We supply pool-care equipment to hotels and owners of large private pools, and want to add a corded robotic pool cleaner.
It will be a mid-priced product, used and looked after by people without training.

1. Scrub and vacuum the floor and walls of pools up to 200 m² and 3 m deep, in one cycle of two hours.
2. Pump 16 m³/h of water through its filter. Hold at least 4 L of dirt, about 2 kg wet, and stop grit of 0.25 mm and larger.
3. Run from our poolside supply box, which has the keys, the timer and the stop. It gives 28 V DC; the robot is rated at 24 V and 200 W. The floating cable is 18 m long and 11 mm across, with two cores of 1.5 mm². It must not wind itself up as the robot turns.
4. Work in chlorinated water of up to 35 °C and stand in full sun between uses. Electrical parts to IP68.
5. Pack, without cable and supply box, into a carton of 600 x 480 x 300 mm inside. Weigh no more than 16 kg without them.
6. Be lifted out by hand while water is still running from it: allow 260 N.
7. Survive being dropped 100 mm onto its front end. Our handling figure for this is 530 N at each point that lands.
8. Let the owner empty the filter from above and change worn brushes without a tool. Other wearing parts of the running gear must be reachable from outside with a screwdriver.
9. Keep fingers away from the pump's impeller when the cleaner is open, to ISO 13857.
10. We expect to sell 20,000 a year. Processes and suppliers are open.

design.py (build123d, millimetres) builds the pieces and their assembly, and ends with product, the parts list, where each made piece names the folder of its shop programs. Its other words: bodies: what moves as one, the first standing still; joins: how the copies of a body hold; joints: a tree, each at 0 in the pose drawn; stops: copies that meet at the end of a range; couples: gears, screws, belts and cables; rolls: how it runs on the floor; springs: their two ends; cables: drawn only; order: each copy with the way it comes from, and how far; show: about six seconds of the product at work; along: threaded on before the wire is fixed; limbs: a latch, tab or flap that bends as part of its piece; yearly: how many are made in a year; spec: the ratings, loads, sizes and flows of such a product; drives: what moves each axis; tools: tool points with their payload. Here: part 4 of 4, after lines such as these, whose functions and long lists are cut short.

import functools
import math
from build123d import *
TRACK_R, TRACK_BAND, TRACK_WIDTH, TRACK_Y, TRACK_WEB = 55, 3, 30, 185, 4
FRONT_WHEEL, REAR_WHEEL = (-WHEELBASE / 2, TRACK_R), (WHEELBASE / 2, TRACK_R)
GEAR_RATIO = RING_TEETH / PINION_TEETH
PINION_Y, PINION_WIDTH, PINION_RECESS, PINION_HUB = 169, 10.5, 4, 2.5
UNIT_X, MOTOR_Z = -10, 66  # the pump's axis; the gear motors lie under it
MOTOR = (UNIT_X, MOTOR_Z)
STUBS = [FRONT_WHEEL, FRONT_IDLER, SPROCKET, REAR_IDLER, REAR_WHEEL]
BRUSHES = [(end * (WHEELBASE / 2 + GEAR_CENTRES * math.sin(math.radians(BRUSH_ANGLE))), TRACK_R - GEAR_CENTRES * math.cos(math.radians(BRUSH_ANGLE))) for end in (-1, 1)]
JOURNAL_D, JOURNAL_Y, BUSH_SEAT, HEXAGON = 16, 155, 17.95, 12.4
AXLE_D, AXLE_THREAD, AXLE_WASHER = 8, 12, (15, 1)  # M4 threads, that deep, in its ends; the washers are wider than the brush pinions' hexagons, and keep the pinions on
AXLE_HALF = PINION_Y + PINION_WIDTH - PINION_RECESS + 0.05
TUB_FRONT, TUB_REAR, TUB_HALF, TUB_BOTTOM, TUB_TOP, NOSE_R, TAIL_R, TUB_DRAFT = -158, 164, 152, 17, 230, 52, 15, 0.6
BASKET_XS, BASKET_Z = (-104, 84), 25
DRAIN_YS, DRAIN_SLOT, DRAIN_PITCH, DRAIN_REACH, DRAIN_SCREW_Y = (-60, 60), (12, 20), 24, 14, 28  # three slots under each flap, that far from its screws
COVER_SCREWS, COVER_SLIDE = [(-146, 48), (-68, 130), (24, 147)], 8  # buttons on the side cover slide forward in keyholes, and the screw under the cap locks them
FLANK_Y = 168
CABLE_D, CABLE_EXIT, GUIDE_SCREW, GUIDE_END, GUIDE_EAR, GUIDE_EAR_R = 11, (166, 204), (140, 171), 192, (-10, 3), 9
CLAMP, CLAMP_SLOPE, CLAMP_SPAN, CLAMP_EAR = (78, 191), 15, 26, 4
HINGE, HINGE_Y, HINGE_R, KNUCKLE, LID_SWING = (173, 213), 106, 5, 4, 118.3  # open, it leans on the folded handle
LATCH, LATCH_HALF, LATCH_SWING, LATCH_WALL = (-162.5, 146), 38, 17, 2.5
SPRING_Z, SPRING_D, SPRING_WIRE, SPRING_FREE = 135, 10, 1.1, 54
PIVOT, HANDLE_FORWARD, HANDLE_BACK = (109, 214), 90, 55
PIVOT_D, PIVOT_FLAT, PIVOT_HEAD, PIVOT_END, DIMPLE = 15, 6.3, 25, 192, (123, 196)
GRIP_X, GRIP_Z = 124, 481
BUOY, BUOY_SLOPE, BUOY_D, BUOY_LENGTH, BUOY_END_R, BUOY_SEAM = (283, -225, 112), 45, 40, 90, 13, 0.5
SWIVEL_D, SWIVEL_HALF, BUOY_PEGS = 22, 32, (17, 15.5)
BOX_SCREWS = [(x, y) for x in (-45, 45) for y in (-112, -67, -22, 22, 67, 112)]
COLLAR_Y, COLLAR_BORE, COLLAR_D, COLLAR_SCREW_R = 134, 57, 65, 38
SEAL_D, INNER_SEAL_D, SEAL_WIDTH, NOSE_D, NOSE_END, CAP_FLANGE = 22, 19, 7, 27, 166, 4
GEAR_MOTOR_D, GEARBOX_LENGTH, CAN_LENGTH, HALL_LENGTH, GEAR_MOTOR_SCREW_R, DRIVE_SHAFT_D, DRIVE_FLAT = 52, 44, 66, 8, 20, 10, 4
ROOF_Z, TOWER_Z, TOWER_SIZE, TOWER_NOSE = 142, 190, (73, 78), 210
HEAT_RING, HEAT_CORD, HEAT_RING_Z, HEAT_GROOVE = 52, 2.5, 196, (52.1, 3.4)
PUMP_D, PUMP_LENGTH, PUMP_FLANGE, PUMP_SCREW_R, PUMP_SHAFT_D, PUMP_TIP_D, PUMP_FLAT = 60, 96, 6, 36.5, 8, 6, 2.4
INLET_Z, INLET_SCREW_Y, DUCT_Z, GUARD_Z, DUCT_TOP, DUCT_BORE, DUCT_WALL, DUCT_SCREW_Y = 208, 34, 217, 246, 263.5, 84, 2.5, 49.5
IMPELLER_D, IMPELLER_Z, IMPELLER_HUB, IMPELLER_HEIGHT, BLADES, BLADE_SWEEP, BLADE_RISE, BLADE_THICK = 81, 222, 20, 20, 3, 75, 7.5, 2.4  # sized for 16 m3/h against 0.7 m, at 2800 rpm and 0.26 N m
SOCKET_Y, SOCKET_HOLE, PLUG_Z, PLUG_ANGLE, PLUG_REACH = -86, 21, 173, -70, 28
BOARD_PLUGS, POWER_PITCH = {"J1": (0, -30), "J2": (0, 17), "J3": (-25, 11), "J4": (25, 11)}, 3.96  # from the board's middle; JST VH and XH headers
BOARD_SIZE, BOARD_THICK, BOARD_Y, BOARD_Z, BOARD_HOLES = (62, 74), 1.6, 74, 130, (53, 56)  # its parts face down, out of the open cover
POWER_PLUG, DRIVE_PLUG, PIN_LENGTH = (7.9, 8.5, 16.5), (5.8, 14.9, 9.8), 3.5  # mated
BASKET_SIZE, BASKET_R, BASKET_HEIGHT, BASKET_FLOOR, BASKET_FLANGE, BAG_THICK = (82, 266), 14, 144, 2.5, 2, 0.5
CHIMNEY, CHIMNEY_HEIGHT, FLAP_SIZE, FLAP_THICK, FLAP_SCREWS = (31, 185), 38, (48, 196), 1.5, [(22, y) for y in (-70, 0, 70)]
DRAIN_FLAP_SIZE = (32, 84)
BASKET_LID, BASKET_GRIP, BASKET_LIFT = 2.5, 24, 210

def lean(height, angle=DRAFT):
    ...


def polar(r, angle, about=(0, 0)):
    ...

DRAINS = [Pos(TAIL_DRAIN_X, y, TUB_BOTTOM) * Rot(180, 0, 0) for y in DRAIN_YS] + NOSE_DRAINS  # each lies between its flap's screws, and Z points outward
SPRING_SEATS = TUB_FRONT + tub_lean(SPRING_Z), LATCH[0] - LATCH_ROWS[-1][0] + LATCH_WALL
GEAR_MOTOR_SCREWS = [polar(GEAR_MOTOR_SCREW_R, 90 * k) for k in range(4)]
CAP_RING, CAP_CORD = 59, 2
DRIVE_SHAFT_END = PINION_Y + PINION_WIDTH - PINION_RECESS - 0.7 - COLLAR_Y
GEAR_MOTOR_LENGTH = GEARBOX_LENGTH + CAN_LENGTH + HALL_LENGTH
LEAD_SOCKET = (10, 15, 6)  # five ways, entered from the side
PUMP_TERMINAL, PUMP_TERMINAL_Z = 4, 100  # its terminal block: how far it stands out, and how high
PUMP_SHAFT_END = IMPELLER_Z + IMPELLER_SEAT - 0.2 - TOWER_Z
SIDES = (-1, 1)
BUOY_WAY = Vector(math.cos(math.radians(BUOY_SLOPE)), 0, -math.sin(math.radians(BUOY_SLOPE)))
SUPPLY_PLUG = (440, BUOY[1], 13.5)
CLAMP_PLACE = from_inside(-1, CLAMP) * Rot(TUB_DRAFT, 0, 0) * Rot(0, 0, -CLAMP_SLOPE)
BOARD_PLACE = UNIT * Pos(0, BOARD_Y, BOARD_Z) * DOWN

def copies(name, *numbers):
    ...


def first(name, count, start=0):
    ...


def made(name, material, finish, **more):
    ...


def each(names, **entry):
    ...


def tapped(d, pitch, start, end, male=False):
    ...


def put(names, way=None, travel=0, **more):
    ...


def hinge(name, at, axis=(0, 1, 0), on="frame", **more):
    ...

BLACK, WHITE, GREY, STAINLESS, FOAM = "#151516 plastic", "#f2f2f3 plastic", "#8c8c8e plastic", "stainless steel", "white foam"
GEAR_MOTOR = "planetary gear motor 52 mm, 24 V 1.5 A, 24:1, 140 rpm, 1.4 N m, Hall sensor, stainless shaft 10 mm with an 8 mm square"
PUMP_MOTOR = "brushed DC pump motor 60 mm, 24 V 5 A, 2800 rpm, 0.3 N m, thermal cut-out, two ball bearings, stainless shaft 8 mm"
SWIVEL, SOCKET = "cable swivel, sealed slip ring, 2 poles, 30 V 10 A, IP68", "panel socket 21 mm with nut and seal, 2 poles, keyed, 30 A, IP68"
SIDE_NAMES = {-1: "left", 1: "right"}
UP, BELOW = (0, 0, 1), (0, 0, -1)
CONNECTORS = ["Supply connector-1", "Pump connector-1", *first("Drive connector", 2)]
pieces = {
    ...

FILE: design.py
    **made("Outlet grille", "PC", "#0d9fb5 translucent plastic"), **made("Latch", "ASA", "#2fb8bd plastic"), **made("Latch spring", "stainless steel 316", STAINLESS), **made("Flank stud", "acetal (POM)", BLACK),
    **made("Left arm", "PA6-GF30", BLACK), **made("Right arm", "PA6-GF30", BLACK), **made("Left arm cover", "ASA", WHITE), **made("Right arm cover", "ASA", WHITE),
    **made("Grip top", "ASA", WHITE), **made("Grip bottom", "ASA", BLACK), **made("Pivot cap", "acetal (POM)", BLACK),
    **made("Cable guide", "PA6-GF30", BLACK), **made("Cable sleeve", "rubber EPDM", "black rubber"), **made("Cable clamp", "PA6-GF30", BLACK), **made("Float shell", "foam", "#9a9a9b plastic"),
    **made("Track", "rubber EPDM", "black rubber"), **made("Wheel", "acetal (POM)", GREY), **made("Idler", "acetal (POM)", GREY), **made("Wheel bush", "HDPE", "white plastic"),
    **made("Track rail", "acetal (POM)", "#6e6e70 plastic"), **made("Drive pinion", "PA6-GF30", "white plastic"), **made("Brush pinion", "PA6-GF30", "white plastic"),
    **made("Roller core", "PP-GF30", GREY), **made("Roller cap", "PP-GF30", GREY), **made("Brush sleeve", "rubber EPDM", "#38383a rubber"), **made("Roller axle", "stainless steel 316", STAINLESS, threads=[tapped(4, 0.7, (0, 0, way * AXLE_HALF), (0, 0, way * (AXLE_HALF - AXLE_THREAD))) for way in (-1, 1)]),
    **made("Motor box", "PBT-GF30", BLACK), **made("Box cover", "PBT-GF30", BLACK), **made("Box gasket", "rubber NBR", "black rubber"), **made("Seal cap", "PBT-GF30", BLACK), **made("Heat cap", "aluminium 6061-T6", "anodised aluminium"),
    **made("Impeller", "PA6-GF30", "#e6dcae plastic"), **made("Pump inlet", "ABS", BLACK), **made("Pump duct", "ABS", BLACK), **made("Bearing spacer", "acetal (POM)", "white plastic"), **made("Control board", "FR4", "green"),
    **made("Basket", "PP", "white plastic"), **made("Basket lid", "PP", "white plastic"), **made("Filter bag", "fabric", "white fabric"), **made("Air mesh", "fabric", "white fabric"),  # polyester mesh, 200 microns; the air mesh is water-repellent
    **made("Grip float", "foam", FOAM), **made("Side float", "foam", FOAM), **made("Lid float", "foam", FOAM), **made("Box float", "foam", FOAM),
    **made("Roller float", "foam", FOAM), **made("Rail float", "foam", FOAM), **made("Floor float", "foam", FOAM),
    **made("Intake flap", "rubber EPDM", "black rubber"), **made("Drain flap", "rubber EPDM", "black rubber"), **made("Suction strip", "rubber EPDM", "black rubber"),
    "Gear motor": {"bought": GEAR_MOTOR, "material": "steel and copper", "finish": "steel", "grams": 1120, "threads": [tapped(4, 0.7, (*at, 0), (*at, -9)) for at in GEAR_MOTOR_SCREWS]},
    "Gear motor shaft": {"bought": GEAR_MOTOR, "material": "stainless steel 316", "finish": STAINLESS, "grams": 28, "threads": [tapped(4, 0.7, (0, 0, DRIVE_SHAFT_END), (0, 0, DRIVE_SHAFT_END - 12))]},
    "Pump motor": {"bought": PUMP_MOTOR, "material": "steel and copper", "finish": "blackened steel", "grams": 1300},
    "Pump shaft": {"bought": PUMP_MOTOR, "material": "stainless steel 316", "finish": STAINLESS, "grams": 20, "threads": [tapped(3, 0.5, (0, 0, PUMP_SHAFT_END), (0, 0, PUMP_SHAFT_END - 11))]},
    **each(("Bearing outer ring", "Bearing inner ring"), bought="BEARING 6900"),
    # The room between each pair of lip seals is packed with grease
    **{f"{name} seal": {"bought": f"rotary shaft seal {d} x {outside} x {SEAL_WIDTH}, pressure type for 5 bar, nbr, stainless spring", "material": "rubber", "finish": "black rubber", "grams": grams} for name, d, outside, grams in (
        ("Inner drive", DRIVE_SHAFT_D, INNER_SEAL_D, 3.3), ("Outer drive", DRIVE_SHAFT_D, SEAL_D, 4.8), ("Inner pump", PUMP_SHAFT_D, INNER_SEAL_D, 3.7), ("Outer pump", PUMP_SHAFT_D, SEAL_D, 5.1))},
    "Cap ring": {"bought": f"ORING {CAP_RING}x{CAP_CORD}"}, "Friction ring": {"bought": f"ORING {PIVOT_D}x2.5"}, "Heat cap ring": {"bought": f"ORING {HEAT_RING}x{HEAT_CORD}"},
    "Port seal": {"bought": "sealing washer 4.3 x 9 x 1.5, stainless steel and epdm", "material": "stainless steel 316", "finish": STAINLESS, "grams": 0.4},
    **each(("Supply connector", "Pump connector"), bought="JST VH header B2P-VH with plug VHR-2N, 2 poles, keyed, 10 A", material="PA6", finish="white plastic", grams=1.3),
    "Drive connector": {"bought": "JST XH header B5B-XH-A with plug XHP-5, 5 poles, keyed, 3 A", "material": "PA6", "finish": "white plastic", "grams": 1.1},
    "Bonded seal": {"bought": "bonded seal M4, stainless steel and nbr", "material": "stainless steel 316", "finish": STAINLESS, "grams": 0.2},
    "Roller bush": {"bought": "flanged plain bush 16 x 18 x 12, flange 24, plastic", "material": "filled pa6 with solid lubricant", "finish": "dark grey plastic", "grams": 1.22},
    "Cable socket": {"bought": SOCKET, "material": "PA6", "finish": BLACK, "grams": 14, "threads": [tapped(SOCKET_HOLE, 1, (0, 0, 0), (0, 0, -13), True), tapped(20, 1.5, (0, 0, 15), (0, 0, 4), True)]},
    "Socket nut": {"bought": SOCKET, "material": "PA6", "finish": BLACK, "grams": 2, "threads": [tapped(SOCKET_HOLE, 1, (0, 0, 0), (0, 0, 5))]},
    "Socket seal": {"bought": SOCKET, "material": "rubber NBR", "finish": "black rubber", "grams": 0.4},
    "Cable plug": {"bought": "angled cable plug 21 mm with screw collar, 2 poles, keyed, 30 A, IP68", "material": "PA6", "finish": "white plastic", "grams": 28, "threads": [tapped(20, 1.5, (0, 0, 4.5), (0, 0, 15))]},
    "Supply plug": {"bought": "straight cable plug 21 mm with screw collar, 2 poles, keyed, 24 V supply, 30 A, IP68", "material": "PA6", "finish": BLACK, "grams": 24},
    **each(("Swivel body", "Swivel rotor"), bought=SWIVEL, material="PBT-GF30", finish=BLACK, grams=20),
    **{name: {"bought": f"grooved pin {size}, half-length taper, stainless, ISO 8745", "material": "stainless steel 316", "finish": STAINLESS, "grams": grams} for name, size, grams in (("Hinge pin", "4 x 14", 1.4), ("Latch pin", "3 x 8", 0.45))},
    "Axle washer": {"bought": "large washer M4, 4.3 x 15 x 1", "material": "stainless steel 316", "finish": STAINLESS, "grams": 1.3},
    "Gear motor screw": {"bought": "ISO4762 M4x12", "finish": STAINLESS}, "Pinion screw": {"bought": "ISO7045 M4x10", "finish": STAINLESS}, "Axle screw": {"bought": "ISO7045 M4x10", "finish": STAINLESS}, "Impeller screw": {"bought": "ISO7045 M3x10", "finish": STAINLESS},  # all four with a locking patch, which their names can't say
    "Pinion washer": {"bought": "large washer M4, 4.3 x 12 x 1", "material": "stainless steel 316", "finish": STAINLESS, "grams": 0.8},
    "Impeller washer": {"bought": "large washer M3, 3.2 x 9 x 0.8", "material": "stainless steel 316", "finish": STAINLESS, "grams": 0.35},
    **each(("Panel screw", "Foot screw", "Port screw"), bought="TAPPING 4.2x13", finish=STAINLESS),
    **each(("Frame screw", "Well screw", "Bush screw", "Stud screw", "Guide screw", "Pivot screw", "Arm screw", "Box screw", "Seal cap screw", "Pump screw", "Inlet screw"), bought="TAPPING 4.2x16", finish=STAINLESS),
    **each(("Grip screw", "Clamp screw", "Rail screw", "Cover screw"), bought="TAPPING 4.2x19", finish=STAINLESS),
    **each(("Side cap screw", "Grille screw", "Board screw", "Duct screw", "Flap screw", "Drain screw"), bought="TAPPING 2.9x9.5", finish=STAINLESS),
}

bodies = {
    "frame": ["Body-1"],
    "pump": ["Pump shaft-1", "Impeller-1", "Impeller washer-1", "Impeller screw-1"],
    "lid": ["Lid-1", "Lid float-1", "Outlet grille-1", *first("Grille screw", 4)],
    "latch": ["Latch-1"],
    "handle": ["Left arm-1", "Right arm-1", "Left arm cover-1", "Right arm cover-1", "Grip top-1", "Grip bottom-1", *first("Grip float", 2), *first("Arm screw", 6), *first("Grip screw", 4)],
    "float": ["Swivel body-1", *first("Float shell", 2)],
    "swivel": ["Swivel rotor-1"],
}
joints = [
    hinge("pump", (UNIT_X, 0, IMPELLER_Z), UP),
    hinge("handle", (PIVOT[0], 0, PIVOT[1]), range=[-HANDLE_FORWARD, HANDLE_BACK], holds_by=["Friction ring-1", "Left arm-1"]),
    hinge("latch", (LATCH[0], 0, LATCH[1]), (0, -1, 0), range=[0, LATCH_SWING]),
    hinge("lid", (HINGE[0], 0, HINGE[1]), range=[0, LID_SWING], after={"latch": LATCH_SWING, "handle": HANDLE_BACK}),
    hinge("float", BUOY, BUOY_WAY, slack=True),  # it hangs on the cable, and swings every way with it
    hinge("swivel", BUOY, BUOY_WAY, on="float"),
]
joins = [["Float shell-1", "Float shell-2", "glue"], ["Cable sleeve-1", "Cable guide-1", "press"], ["Lid float-1", "Lid-1", "press"], ["Box float-1", "Box cover-1", "press"], ["Floor float-1", "Body-1", "press"],
         ["Inner pump seal-1", "Heat cap-1", "press"], ["Outer pump seal-1", "Heat cap-1", "press"], *([connector, "Control board-1", "solder"] for connector in CONNECTORS)]
couples, drives = [], []
for k, side in enumerate(SIDES):
    name, n = SIDE_NAMES[side], k + 1
    frame, track_copy = f"{name.title()} frame-1", f"Track-{n}"
    front, sprocket, rear = first("Wheel", 3, 3 * k)
    idlers = first("Idler", 2, 2 * k)
    bodies[f"{name} drive"] = [f"{piece}-{n}" for piece in ("Gear motor shaft", "Bearing inner ring", "Drive pinion", "Pinion washer", "Pinion screw")]
    joints.append(hinge(f"{name} drive", (MOTOR[0], side * PINION_Y, MOTOR[1]), (0, -1, 0)))
    drives.append({"joint": f"{name} drive", "by": [f"Gear motor-{n}", f"Gear motor shaft-{n}"], "rated": 1.4, "peak": 2.7, "speed": 840})
    for part, copy, at in zip(("front wheel", "front idler", "sprocket", "rear idler", "rear wheel"), (front, idlers[0], sprocket, idlers[1], rear), STUBS):
        bodies[f"{name} {part}"] = [copy]
        joints.append(hinge(f"{name} {part}", (at[0], side * TRACK_Y, at[1]), (0, -1, 0)))
        if copy == sprocket:
            couples.insert(0, {"follows": f"{name} sprocket", "drive": f"{name} drive", "ratio": 1 / GEAR_RATIO, "between": [sprocket, f"Drive pinion-{n}"]})
        else:
            couples.append({"follows": f"{name} {part}", "drive": f"{name} sprocket", "between": [copy, sprocket], "belt": track_copy, **({"crossed": True} if copy in idlers else {})})
    for e, (end, wheel_copy) in enumerate((("front", front), ("rear", rear))):
        r = 2 * k + e + 1
        # The axle floats in both halves of its roller, and is counted with the left one
        bodies[f"{name} {end} brush"] = [f"{piece}-{r}" for piece in ("Roller core", "Roller cap", "Roller float", "Brush sleeve", "Brush pinion")] + ([f"Roller axle-{e + 1}", *copies("Axle washer", e + 1, e + 3), *copies("Axle screw", e + 1, e + 3)] if side < 0 else [])
        joints.append(hinge(f"{name} {end} brush", (BRUSHES[e][0], side * JOURNAL_Y, BRUSHES[e][1]), (0, -1, 0)))
        couples.append({"follows": f"{name} {end} brush", "drive": f"{name} {end} wheel", "ratio": GEAR_RATIO, "between": [f"Brush pinion-{r}", wheel_copy]})
        joins += [[f"Roller cap-{r}", f"Roller core-{r}", "press"], [f"Brush sleeve-{r}", f"Roller core-{r}", "press"], [f"Roller bush-{r}", frame, "press"], [f"Roller float-{r}", f"Roller core-{r}", "press"]]
    bodies[f"basket {n}"] = [f"Basket-{n}", f"Basket lid-{n}", *first("Air mesh", 2, 2 * k), f"Filter bag-{n}", f"Intake flap-{n}", *first("Flap screw", 3, 3 * k)]
    joints.append({"name": f"basket {n}", "type": "slide", "on": "frame", "moves": f"basket {n}", "at": [BASKET_XS[k], 0, BASKET_Z], "axis": list(UP), "range": [0, BASKET_LIFT], "comes_out": True, "holds_by": "hand", "after": {"latch": LATCH_SWING, "handle": HANDLE_BACK, "lid": LID_SWING}})
    # Bearings and lip seals are drawn at their nominal sizes, without the maker's oversize
    joins += [[f"Bearing outer ring-{n}", f"Seal cap-{n}", "press"], [f"Bearing inner ring-{n}", f"Gear motor shaft-{n}", "press"], [f"Inner drive seal-{n}", f"Seal cap-{n}", "press"], [f"Outer drive seal-{n}", f"Seal cap-{n}", "press"],
              [f"Hinge pin-{n}", "Body-1", "press"], [f"Latch pin-{n}", "Body-1", "press"],
              [f"Suction strip-{n}", "Body-1", "press"], [f"Grip float-{n}", "Grip bottom-1", "press"], [f"Side float-{n}", frame, "press"], [f"Rail float-{n}", f"Track rail-{n}", "press"],
              [f"Basket lid-{n}", f"Basket-{n}", "snap"], [f"Basket-{n}", f"Filter bag-{n}", "overmould"], *([f"Basket lid-{n}", mesh, "overmould"] for mesh in first("Air mesh", 2, 2 * k))]
drives.append({"joint": "pump", "by": ["Pump motor-1", "Pump shaft-1"], "rated": 0.3, "peak": 0.4, "speed": 16800})


def drive_group(k):
    n, out, back = k + 1, (0, SIDES[k], 0), (0, -SIDES[k], 0)
    return {"group": f"drive {n}", "steps": [
        put(f"Seal cap-{n}"), put([f"Bearing outer ring-{n}", f"Bearing inner ring-{n}"], back, 25), put(f"Bearing spacer-{n}", back, 20),
        put([f"Gear motor-{n}", f"Gear motor shaft-{n}"], back, 50),  # a tube through the empty seal seats backs the bearing's inner ring
        put(first("Bonded seal", 4, 4 * k), out, 35), put(first("Gear motor screw", 4, 4 * k), out, 45),
        put(f"Inner drive seal-{n}", out, 30), put(f"Outer drive seal-{n}", out, 25), put(f"Cap ring-{n}", back, 130)]}  # the seals pass the square on a fitting sleeve


def roller_steps(e):
    steps = []
    for k, side in enumerate(SIDES):
        r = 2 * k + e + 1
        steps.append({"group": f"roller {r}", "steps": [put(f"Roller core-{r}"), put(f"Roller float-{r}", (0, -side, 0), 150), put(f"Roller cap-{r}", (0, -side, 0), 20), put(f"Brush sleeve-{r}", (0, side, 0), 180)]})
    return [*steps, {"group": f"brush {e + 1}", "steps": [put(f"Roller axle-{e + 1}"), put(f"@roller {e + 1}", (0, -1, 0), 190), put(f"@roller {e + 3}", (0, 1, 0), 190)]}]


def frame_steps(k):
    n, name, out, back = k + 1, SIDE_NAMES[SIDES[k]].title(), (0, SIDES[k], 0), (0, -SIDES[k], 0)
    return [
        {"group": f"{name} side", "steps": [put(f"{name} frame-1"), put(first("Roller bush", 2, 2 * k), back, 20)]},
        put(f"@{name} side", out, 40), put(first("Frame screw", 3, 3 * k), out, 40),
        {"group": f"rail {n}", "steps": [put(f"Track rail-{n}"), put(f"Rail float-{n}", back, 40)]}, put(f"@rail {n}", out, 40), put(first("Rail screw", 2, 2 * k), out, 55)]


def track_steps(k):
    n, name, out, back = k + 1, SIDE_NAMES[SIDES[k]].title(), (0, SIDES[k], 0), (0, -SIDES[k], 0)
    return [
        put(f"Drive pinion-{n}", out, 40), put(f"Pinion washer-{n}", out, 30), put(f"Pinion screw-{n}", out, 40),
        put(first("Brush pinion", 2, 2 * k), out, 40), put(first("Axle washer", 2, 2 * k), out, 30), put(first("Axle screw", 2, 2 * k), out, 40),
        put(first("Wheel", 3, 3 * k), out, 40), put(first("Idler", 2, 2 * k), out, 40), put(first("Wheel bush", 5, 5 * k), out, 30), put(first("Bush screw", 5, 5 * k), out, 20),
        put(f"Track-{n}", in_place="wound"),  # it is stretched over the wheels from the side
        put(f"Side float-{n}", out, 40),
        {"group": f"{name} cover", "steps": [put(f"{name} cover-1"), put(first("Cover button", 3, 3 * k), back, 10), put(first("Cover screw", 3, 3 * k), back, 25)]},
        put(f"@{name} cover", path=[[COVER_SLIDE, 0, 0], [0, SIDES[k] * 60, 0]]), put(f"Well screw-{n}", out, 30), put(f"Side cap-{n}", out, 15), put(f"Side cap screw-{n}", out, 25),
        put(f"Flank stud-{n}", out, 50), put(f"Stud screw-{n}", out, 50)]


def basket_steps(k):
    n = k + 1
    return [
        {"group": f"filter lid {n}", "steps": [put(f"Basket lid-{n}"), put(first("Air mesh", 2, 2 * k), BELOW, 20)]},
        {"group": f"filter {n}", "steps": [put(f"Basket-{n}"), put(f"Filter bag-{n}", UP, 150), put(f"Intake flap-{n}", UP, 120), put(first("Flap screw", 3, 3 * k), UP, 130), put(f"@filter lid {n}", UP, 30)]}, put(f"@filter {n}", UP, 220)]


NOSE_WAY = (-1, 0, -lean(1, TUB_DRAFT))
order = [
    drive_group(0), drive_group(1),
    {"group": "heat cap", "steps": [put("Heat cap-1"), put("Inner pump seal-1", UP, 20), put("Outer pump seal-1", UP, 15), put("Heat cap ring-1", UP, 20)]},
    {"group": "board", "steps": [put("Control board-1"), put(CONNECTORS, BELOW, 20)]},
    {"group": "box top", "steps": [
        put("Box cover-1"), put("@heat cap", BELOW, 110), put(["Pump motor-1", "Pump shaft-1"], BELOW, 140), put(first("Pump screw", 4), BELOW, 110),
        put("Socket seal-1", UP, 10), put("Cable socket-1", UP, 30), put("Socket nut-1", BELOW, 40), put("@board", BELOW, 45), put(first("Board screw", 4), BELOW, 45)]},
    {"group": "motor unit", "steps": [
        put("Motor box-1"), put("@drive 1", (0, -1, 0), 130), put("@drive 2", (0, 1, 0), 130), put(first("Seal cap screw", 4), (0, -1, 0), 50), put(first("Seal cap screw", 4, 4), (0, 1, 0), 50),
        put("Box gasket-1", UP, 10), put("@box top", UP, 40), put(first("Box screw", len(BOX_SCREWS)), UP, 40), put("Port seal-1", UP, 70), put("Port screw-1", UP, 85),
        put("Box float-1", UP, 70), put("Pump inlet-1", UP, 40), put(first("Inlet screw", 2), UP, 40),
        put("Impeller-1", UP, 30), put("Impeller washer-1", UP, 20), put("Impeller screw-1", UP, 30), put("Pump duct-1", UP, 40), put(first("Duct screw", 2), UP, 60)]},
    put("Body-1"), put(first("Suction strip", 2), BELOW, 20), put(first("Drain flap", 2), BELOW, 20), put(first("Drain screw", 4), BELOW, 20),
    put(first("Drain flap", 2, 2), (-1, 0, 0), 20), put(first("Drain screw", 4, 4), NOSE_WAY, 25), put("Floor float-1", UP, 220),
    put("Rear panel-1", (1, 0, 0), 40), put(first("Panel screw", 4), (-1, 0, 0), 20),
    put("@motor unit", UP, 220), put(first("Foot screw", 4), BELOW, 30),
    *roller_steps(0), *roller_steps(1), put("@brush 1", BELOW, 80), put("@brush 2", BELOW, 80),
    *frame_steps(0), *frame_steps(1), *track_steps(0), *track_steps(1),
    put("Cable plug-1", UP, 90), {"group": "guide", "steps": [put("Cable guide-1"), put("Cable sleeve-1", (0, 1, 0), 30)]}, put("@guide", (0, -1, 0), 50), put("Guide screw-1", (0, -1, 0), 50),
    put("Cable clamp-1", (0, 1, 0), 20), put(first("Clamp screw", 2), (0, 1, 0), 25),
    *basket_steps(0), *basket_steps(1),
    {"group": "top", "steps": [put("Lid-1"), put("Outlet grille-1", BELOW, 100), put(first("Grille screw", 4), BELOW, 30), put("Lid float-1", BELOW, 70)]}, put("@top", UP, 110),
    put("Hinge pin-1", (0, 1, 0), 25), put("Hinge pin-2", (0, -1, 0), 25),
    put("Latch spring-1", (-1, 0, 0), 20), put("Latch-1", (-1, 0, 0), 60), put("Latch pin-1", (0, -1, 0), 20), put("Latch pin-2", (0, 1, 0), 20),
    *[step for k, name in enumerate(("Left", "Right")) for out in [(0, SIDES[k], 0)] for step in (
        {"group": f"{name} handle arm", "steps": [put(f"{name} arm-1"), put(f"{name} arm cover-1", out, 20), put(first("Arm screw", 3, 3 * k), (0, -SIDES[k], 0), 25)]},
        put(f"Friction ring-{k + 1}", out, 50), put(f"@{name} handle arm", out, 50), put(f"Pivot cap-{k + 1}", out, 50), put(f"Pivot screw-{k + 1}", out, 50))],
    {"group": "grip", "steps": [put("Grip bottom-1"), put(first("Grip float", 2), UP, 25)]}, put("@grip", BELOW, 45), put("Grip top-1", UP, 45), put(first("Grip screw", 4), BELOW, 30),
    {"group": "float", "steps": [put("Float shell-2"), put(["Swivel body-1", "Swivel rotor-1"], (0, -1, 0), 25), put("Float shell-1", (0, -1, 0), 25)]}, put("@float", (0, -1, 0), 50), put("Supply plug-1", UP, 40),
]

# Supply rails
#   24 V, 8.3 A: from the poolside box (a cabinet of its own, which gives 28 V to make up the cable's loss; its power key is the stop) by the supply plug,
#     the 2 x 1.5 mm2 floating cable, the swivel, the angled plug and the socket to J1 of the board, then through its 10 A fuse.
#   5 V, 40 mA: from U1 on the board, for the Hall sensors and the gate driver U7.   3.3 V, 10 mA: from U2, for the controller U3, the gyroscope U6 and the amplifier U8.
# Loads
#   Left and right gear motor, 1.5 A, limited to 2.9 A each and 3 A together: H-bridges U4 and U5, by the five-core leads from J3 and J4, which also bring their Hall sensors' pulses back.
#   Pump motor, 5 A: transistor Q1 with a shunt, its amplifier U8 and a freewheel diode, by the red and black leads from J2. There are no brakes.
#   The thermistor R14 stops all three motors when the board passes 70 C; the pump motor has a cut-out of its own.
# Socket and motors get their leads on the bench. The cover lies upside down beside the box while the four plugs are pushed home.
PLUG_WAY, CLAMP_WAY = (*polar(1, PLUG_ANGLE), 0), (1, 0, lean(1, CLAMP_SLOPE))
BLUE, LEAD_COLOURS = "#1f7ae6 rubber", {-1: "red plastic", 1: "black plastic"}


def on_board(plug, size, aside=0.0):
    """Where a lead leaves that plug."""
    return (BOARD_PLACE * Pos(aside, 0) * Pos(*BOARD_PLUGS[plug], BOARD_THICK + size[2])).position


def cable(d, finish, *points):
    return {"d": d, "finish": finish, "through": [[point[2] if len(point) > 2 else "frame", list(point[0]), list(point[1])] for point in points]}


def in_float(along_it, body):
    return Vector(BUOY) + BUOY_WAY * along_it, BUOY_WAY, body


def drive_lead(side):
    """Down from its plug, along the box's wall in a loop that lets the cover be laid aside, and into the gear motor's socket."""
    start, x, y = on_board("J3" if side < 0 else "J4", DRIVE_PLUG), UNIT_X + side * 29.5, side * (COLLAR_Y - GEAR_MOTOR_LENGTH - LEAD_SOCKET[2] / 2)
    bend, turn, ahead, back = 14, -85, (0, -1, 0), (0, 1, 0)
    high, low = MOTOR_Z + 2 * bend - 3, MOTOR_Z - 3
    return cable(3.4, "grey plastic", (start, BELOW), ((x, start.Y - 28, high), ahead), ((x, turn, high), ahead), ((x, turn - bend, low + bend), BELOW), ((x, turn, low), back),
                 ((x, y - bend, MOTOR_Z), back), ((x - side * bend, y, MOTOR_Z), (-side, 0, 0)), ((UNIT_X + side * LEAD_SOCKET[0] / 2, y, MOTOR_Z), (-side, 0, 0)))


def supply_lead(way):
    """From the socket's solder cup, between pump motor and gear motors, to J1."""
    end, x = on_board("J1", POWER_PLUG, way * POWER_PITCH / 2), UNIT_X + way * 20
    return cable(2.4, LEAD_COLOURS[way], ((UNIT_X + way * 3.5, SOCKET_Y, ROOF_Z - 17), BELOW), ((x, -45, 89), (0, 1, 0)), ((x, 70, 89), (0, 1, 0)), (end, UP))


def pump_lead(way):
    """From J2 in a loop, which lets the plug be pulled."""
    start, z = on_board("J2", POWER_PLUG, way * POWER_PITCH / 2), PUMP_TERMINAL_Z
    return cable(2.4, LEAD_COLOURS[way], (start, BELOW), ((start.X, start.Y + 11, z), (0, 1, 0)), ((start.X + way * 10, start.Y + 21, z), (way, 0, 0)), ((start.X + way * 20, start.Y + 11, z), (0, -1, 0)),
                 ((UNIT_X + way * 3, PUMP_D / 2 + PUMP_TERMINAL, z), (0, -1, 0)))


cables = [
    cable(CABLE_D, BLUE, ((*polar(PLUG_REACH, PLUG_ANGLE, (UNIT_X, SOCKET_Y)), PLUG_Z), PLUG_WAY), ((42, -142, 181), (1, 0, 0.25)), *[((CLAMP_PLACE * Pos(x, 0, CABLE_D / 2)).position, CLAMP_WAY) for x in (-9, 9)], ((130, -142, CABLE_EXIT[1]), (1, 0, 0.05)),
          ((CABLE_EXIT[0], -FLANK_Y - 8, CABLE_EXIT[1]), (0, -1, 0)), ((CABLE_EXIT[0], -GUIDE_END + 2, CABLE_EXIT[1]), (0, -1, 0)), ((200, BUOY[1] + 1, 189), (1, -0.1, -0.75)),
          in_float(-BUOY_LENGTH / 2 - 4, "float"), in_float(-SWIVEL_HALF, "float")),
    cable(CABLE_D, BLUE, in_float(SWIVEL_HALF, "swivel"), in_float(BUOY_LENGTH / 2 + 4, "swivel"), ((351, BUOY[1], 51), (1, 0, -0.8)), (SUPPLY_PLUG, (1, 0, 0))),  # this length is 18 m
    *[lead(way) for lead in (supply_lead, pump_lead) for way in LEAD_COLOURS],
    *[drive_lead(side) for side in SIDES],
]

# The pump's draught lifts the flap in each basket; the water that is left when the robot is lifted out pushes the drain flaps open.
FLAP_ROOT, FLAP_SWING, DRAIN_ROOT, DRAIN_SWING = 18, 50, -4, 30

limbs = [
    *[{"name": f"intake {k + 1}", "of": f"Intake flap-{k + 1}", "box": [[-FLAP_SIZE[0], -FLAP_SIZE[1], -1], [FLAP_ROOT, FLAP_SIZE[1], FLAP_THICK + 1]],
       "at": [BASKET_XS[k] + way * FLAP_ROOT, 0, BASKET_Z + CHIMNEY_HEIGHT + FLAP_THICK], "axis": [0, way, 0], "range": [0, FLAP_SWING]} for k, way in enumerate((1, -1))],
    *[{"name": f"drain {k + 1}", "of": f"Drain flap-{k + 1}", "box": [[-DRAIN_FLAP_SIZE[0], -DRAIN_FLAP_SIZE[1], -1], [DRAIN_ROOT, DRAIN_FLAP_SIZE[1], FLAP_THICK + 1]],
       "at": list((place * Pos(DRAIN_ROOT, 0, FLAP_THICK)).position), "axis": [0, -1 if k < len(DRAIN_YS) else 1, 0], "range": [0, DRAIN_SWING]} for k, place in enumerate(DRAINS)],
]

product = {
    "name": "Corded robotic pool cleaner",
    "yearly": 20000,
    "pieces": pieces,
    "bodies": bodies,
    "joins": joins,
    "joints": joints,
    "stops": [{"joint": "handle", "at": at, "between": ["Left arm-1", "Left frame-1"]} for at in (-HANDLE_FORWARD, HANDLE_BACK)]
    + [{"joint": "lid", "at": 0, "between": ["Lid-1", "Body-1"]}, {"joint": "lid", "at": LID_SWING, "between": ["Outlet grille-1", "Grip bottom-1"]}]
    + [{"joint": "latch", "at": at, "between": ["Latch-1", "Body-1"]} for at in (0, LATCH_SWING)],
    "couples": couples,
    "drives": drives,
    "limbs": limbs,
    "rolls": {"along": [-1, 0, 0], "wheels": [["left front wheel", "Track-1"]], "driven_by": "left front wheel"},
    "tools": [{"on": f"Basket-{k + 1}", "at": [x, 0, BASKET_Z + BASKET_HEIGHT / 2], "payload_kg": 1} for k, x in enumerate(BASKET_XS)],
    "springs": [{"copy": "Latch spring-1", "from": ["frame", [SPRING_SEATS[0], 0, SPRING_Z]], "to": ["latch", [SPRING_SEATS[1], 0, SPRING_Z]]}],
    "cables": cables,
    "order": order,
    "show": [
        {"move": {"pump": 720, "intake 1": FLAP_SWING, "intake 2": FLAP_SWING}, "seconds": 0.4},
        {"move": {"left drive": 1080, "right drive": 1080, "pump": 3600}, "seconds": 1.6, "steady": True},
        {"move": {"left drive": 0, "right drive": 0, "pump": 6480}, "seconds": 1.6, "steady": True},
        {"move": {"handle": HANDLE_BACK, "latch": LATCH_SWING, "intake 1": 0, "intake 2": 0}, "seconds": 0.8},
        {"move": {"lid": LID_SWING}, "seconds": 1},
        {"move": {"basket 1": BASKET_LIFT}, "seconds": 0.8}],
    "spec": {
        "grams": 14200,
        "volts": 24, "watts": 200, "ip": 68,
        "loads": [{"on": "Grip bottom-1", "newtons": 260, "way": list(UP), "at": [GRIP_X, 0, GRIP_Z - 9]},  # lifted out with water in it
                  {"on": "Wheel bush-1", "newtons": 530, "way": list(UP), "at": [FRONT_WHEEL[0], -TRACK_Y, FRONT_WHEEL[1]]}],  # dropped 100 onto its front wheels
        "flows": [{"of": "water", "bar": 0.05, "in": [x, 0, TUB_BOTTOM + 1], "out": [UNIT_X, 24, DUCT_TOP - 2], "open": {f"intake {k + 1}": FLAP_SWING}} for k, x in enumerate(BASKET_XS)]},
}
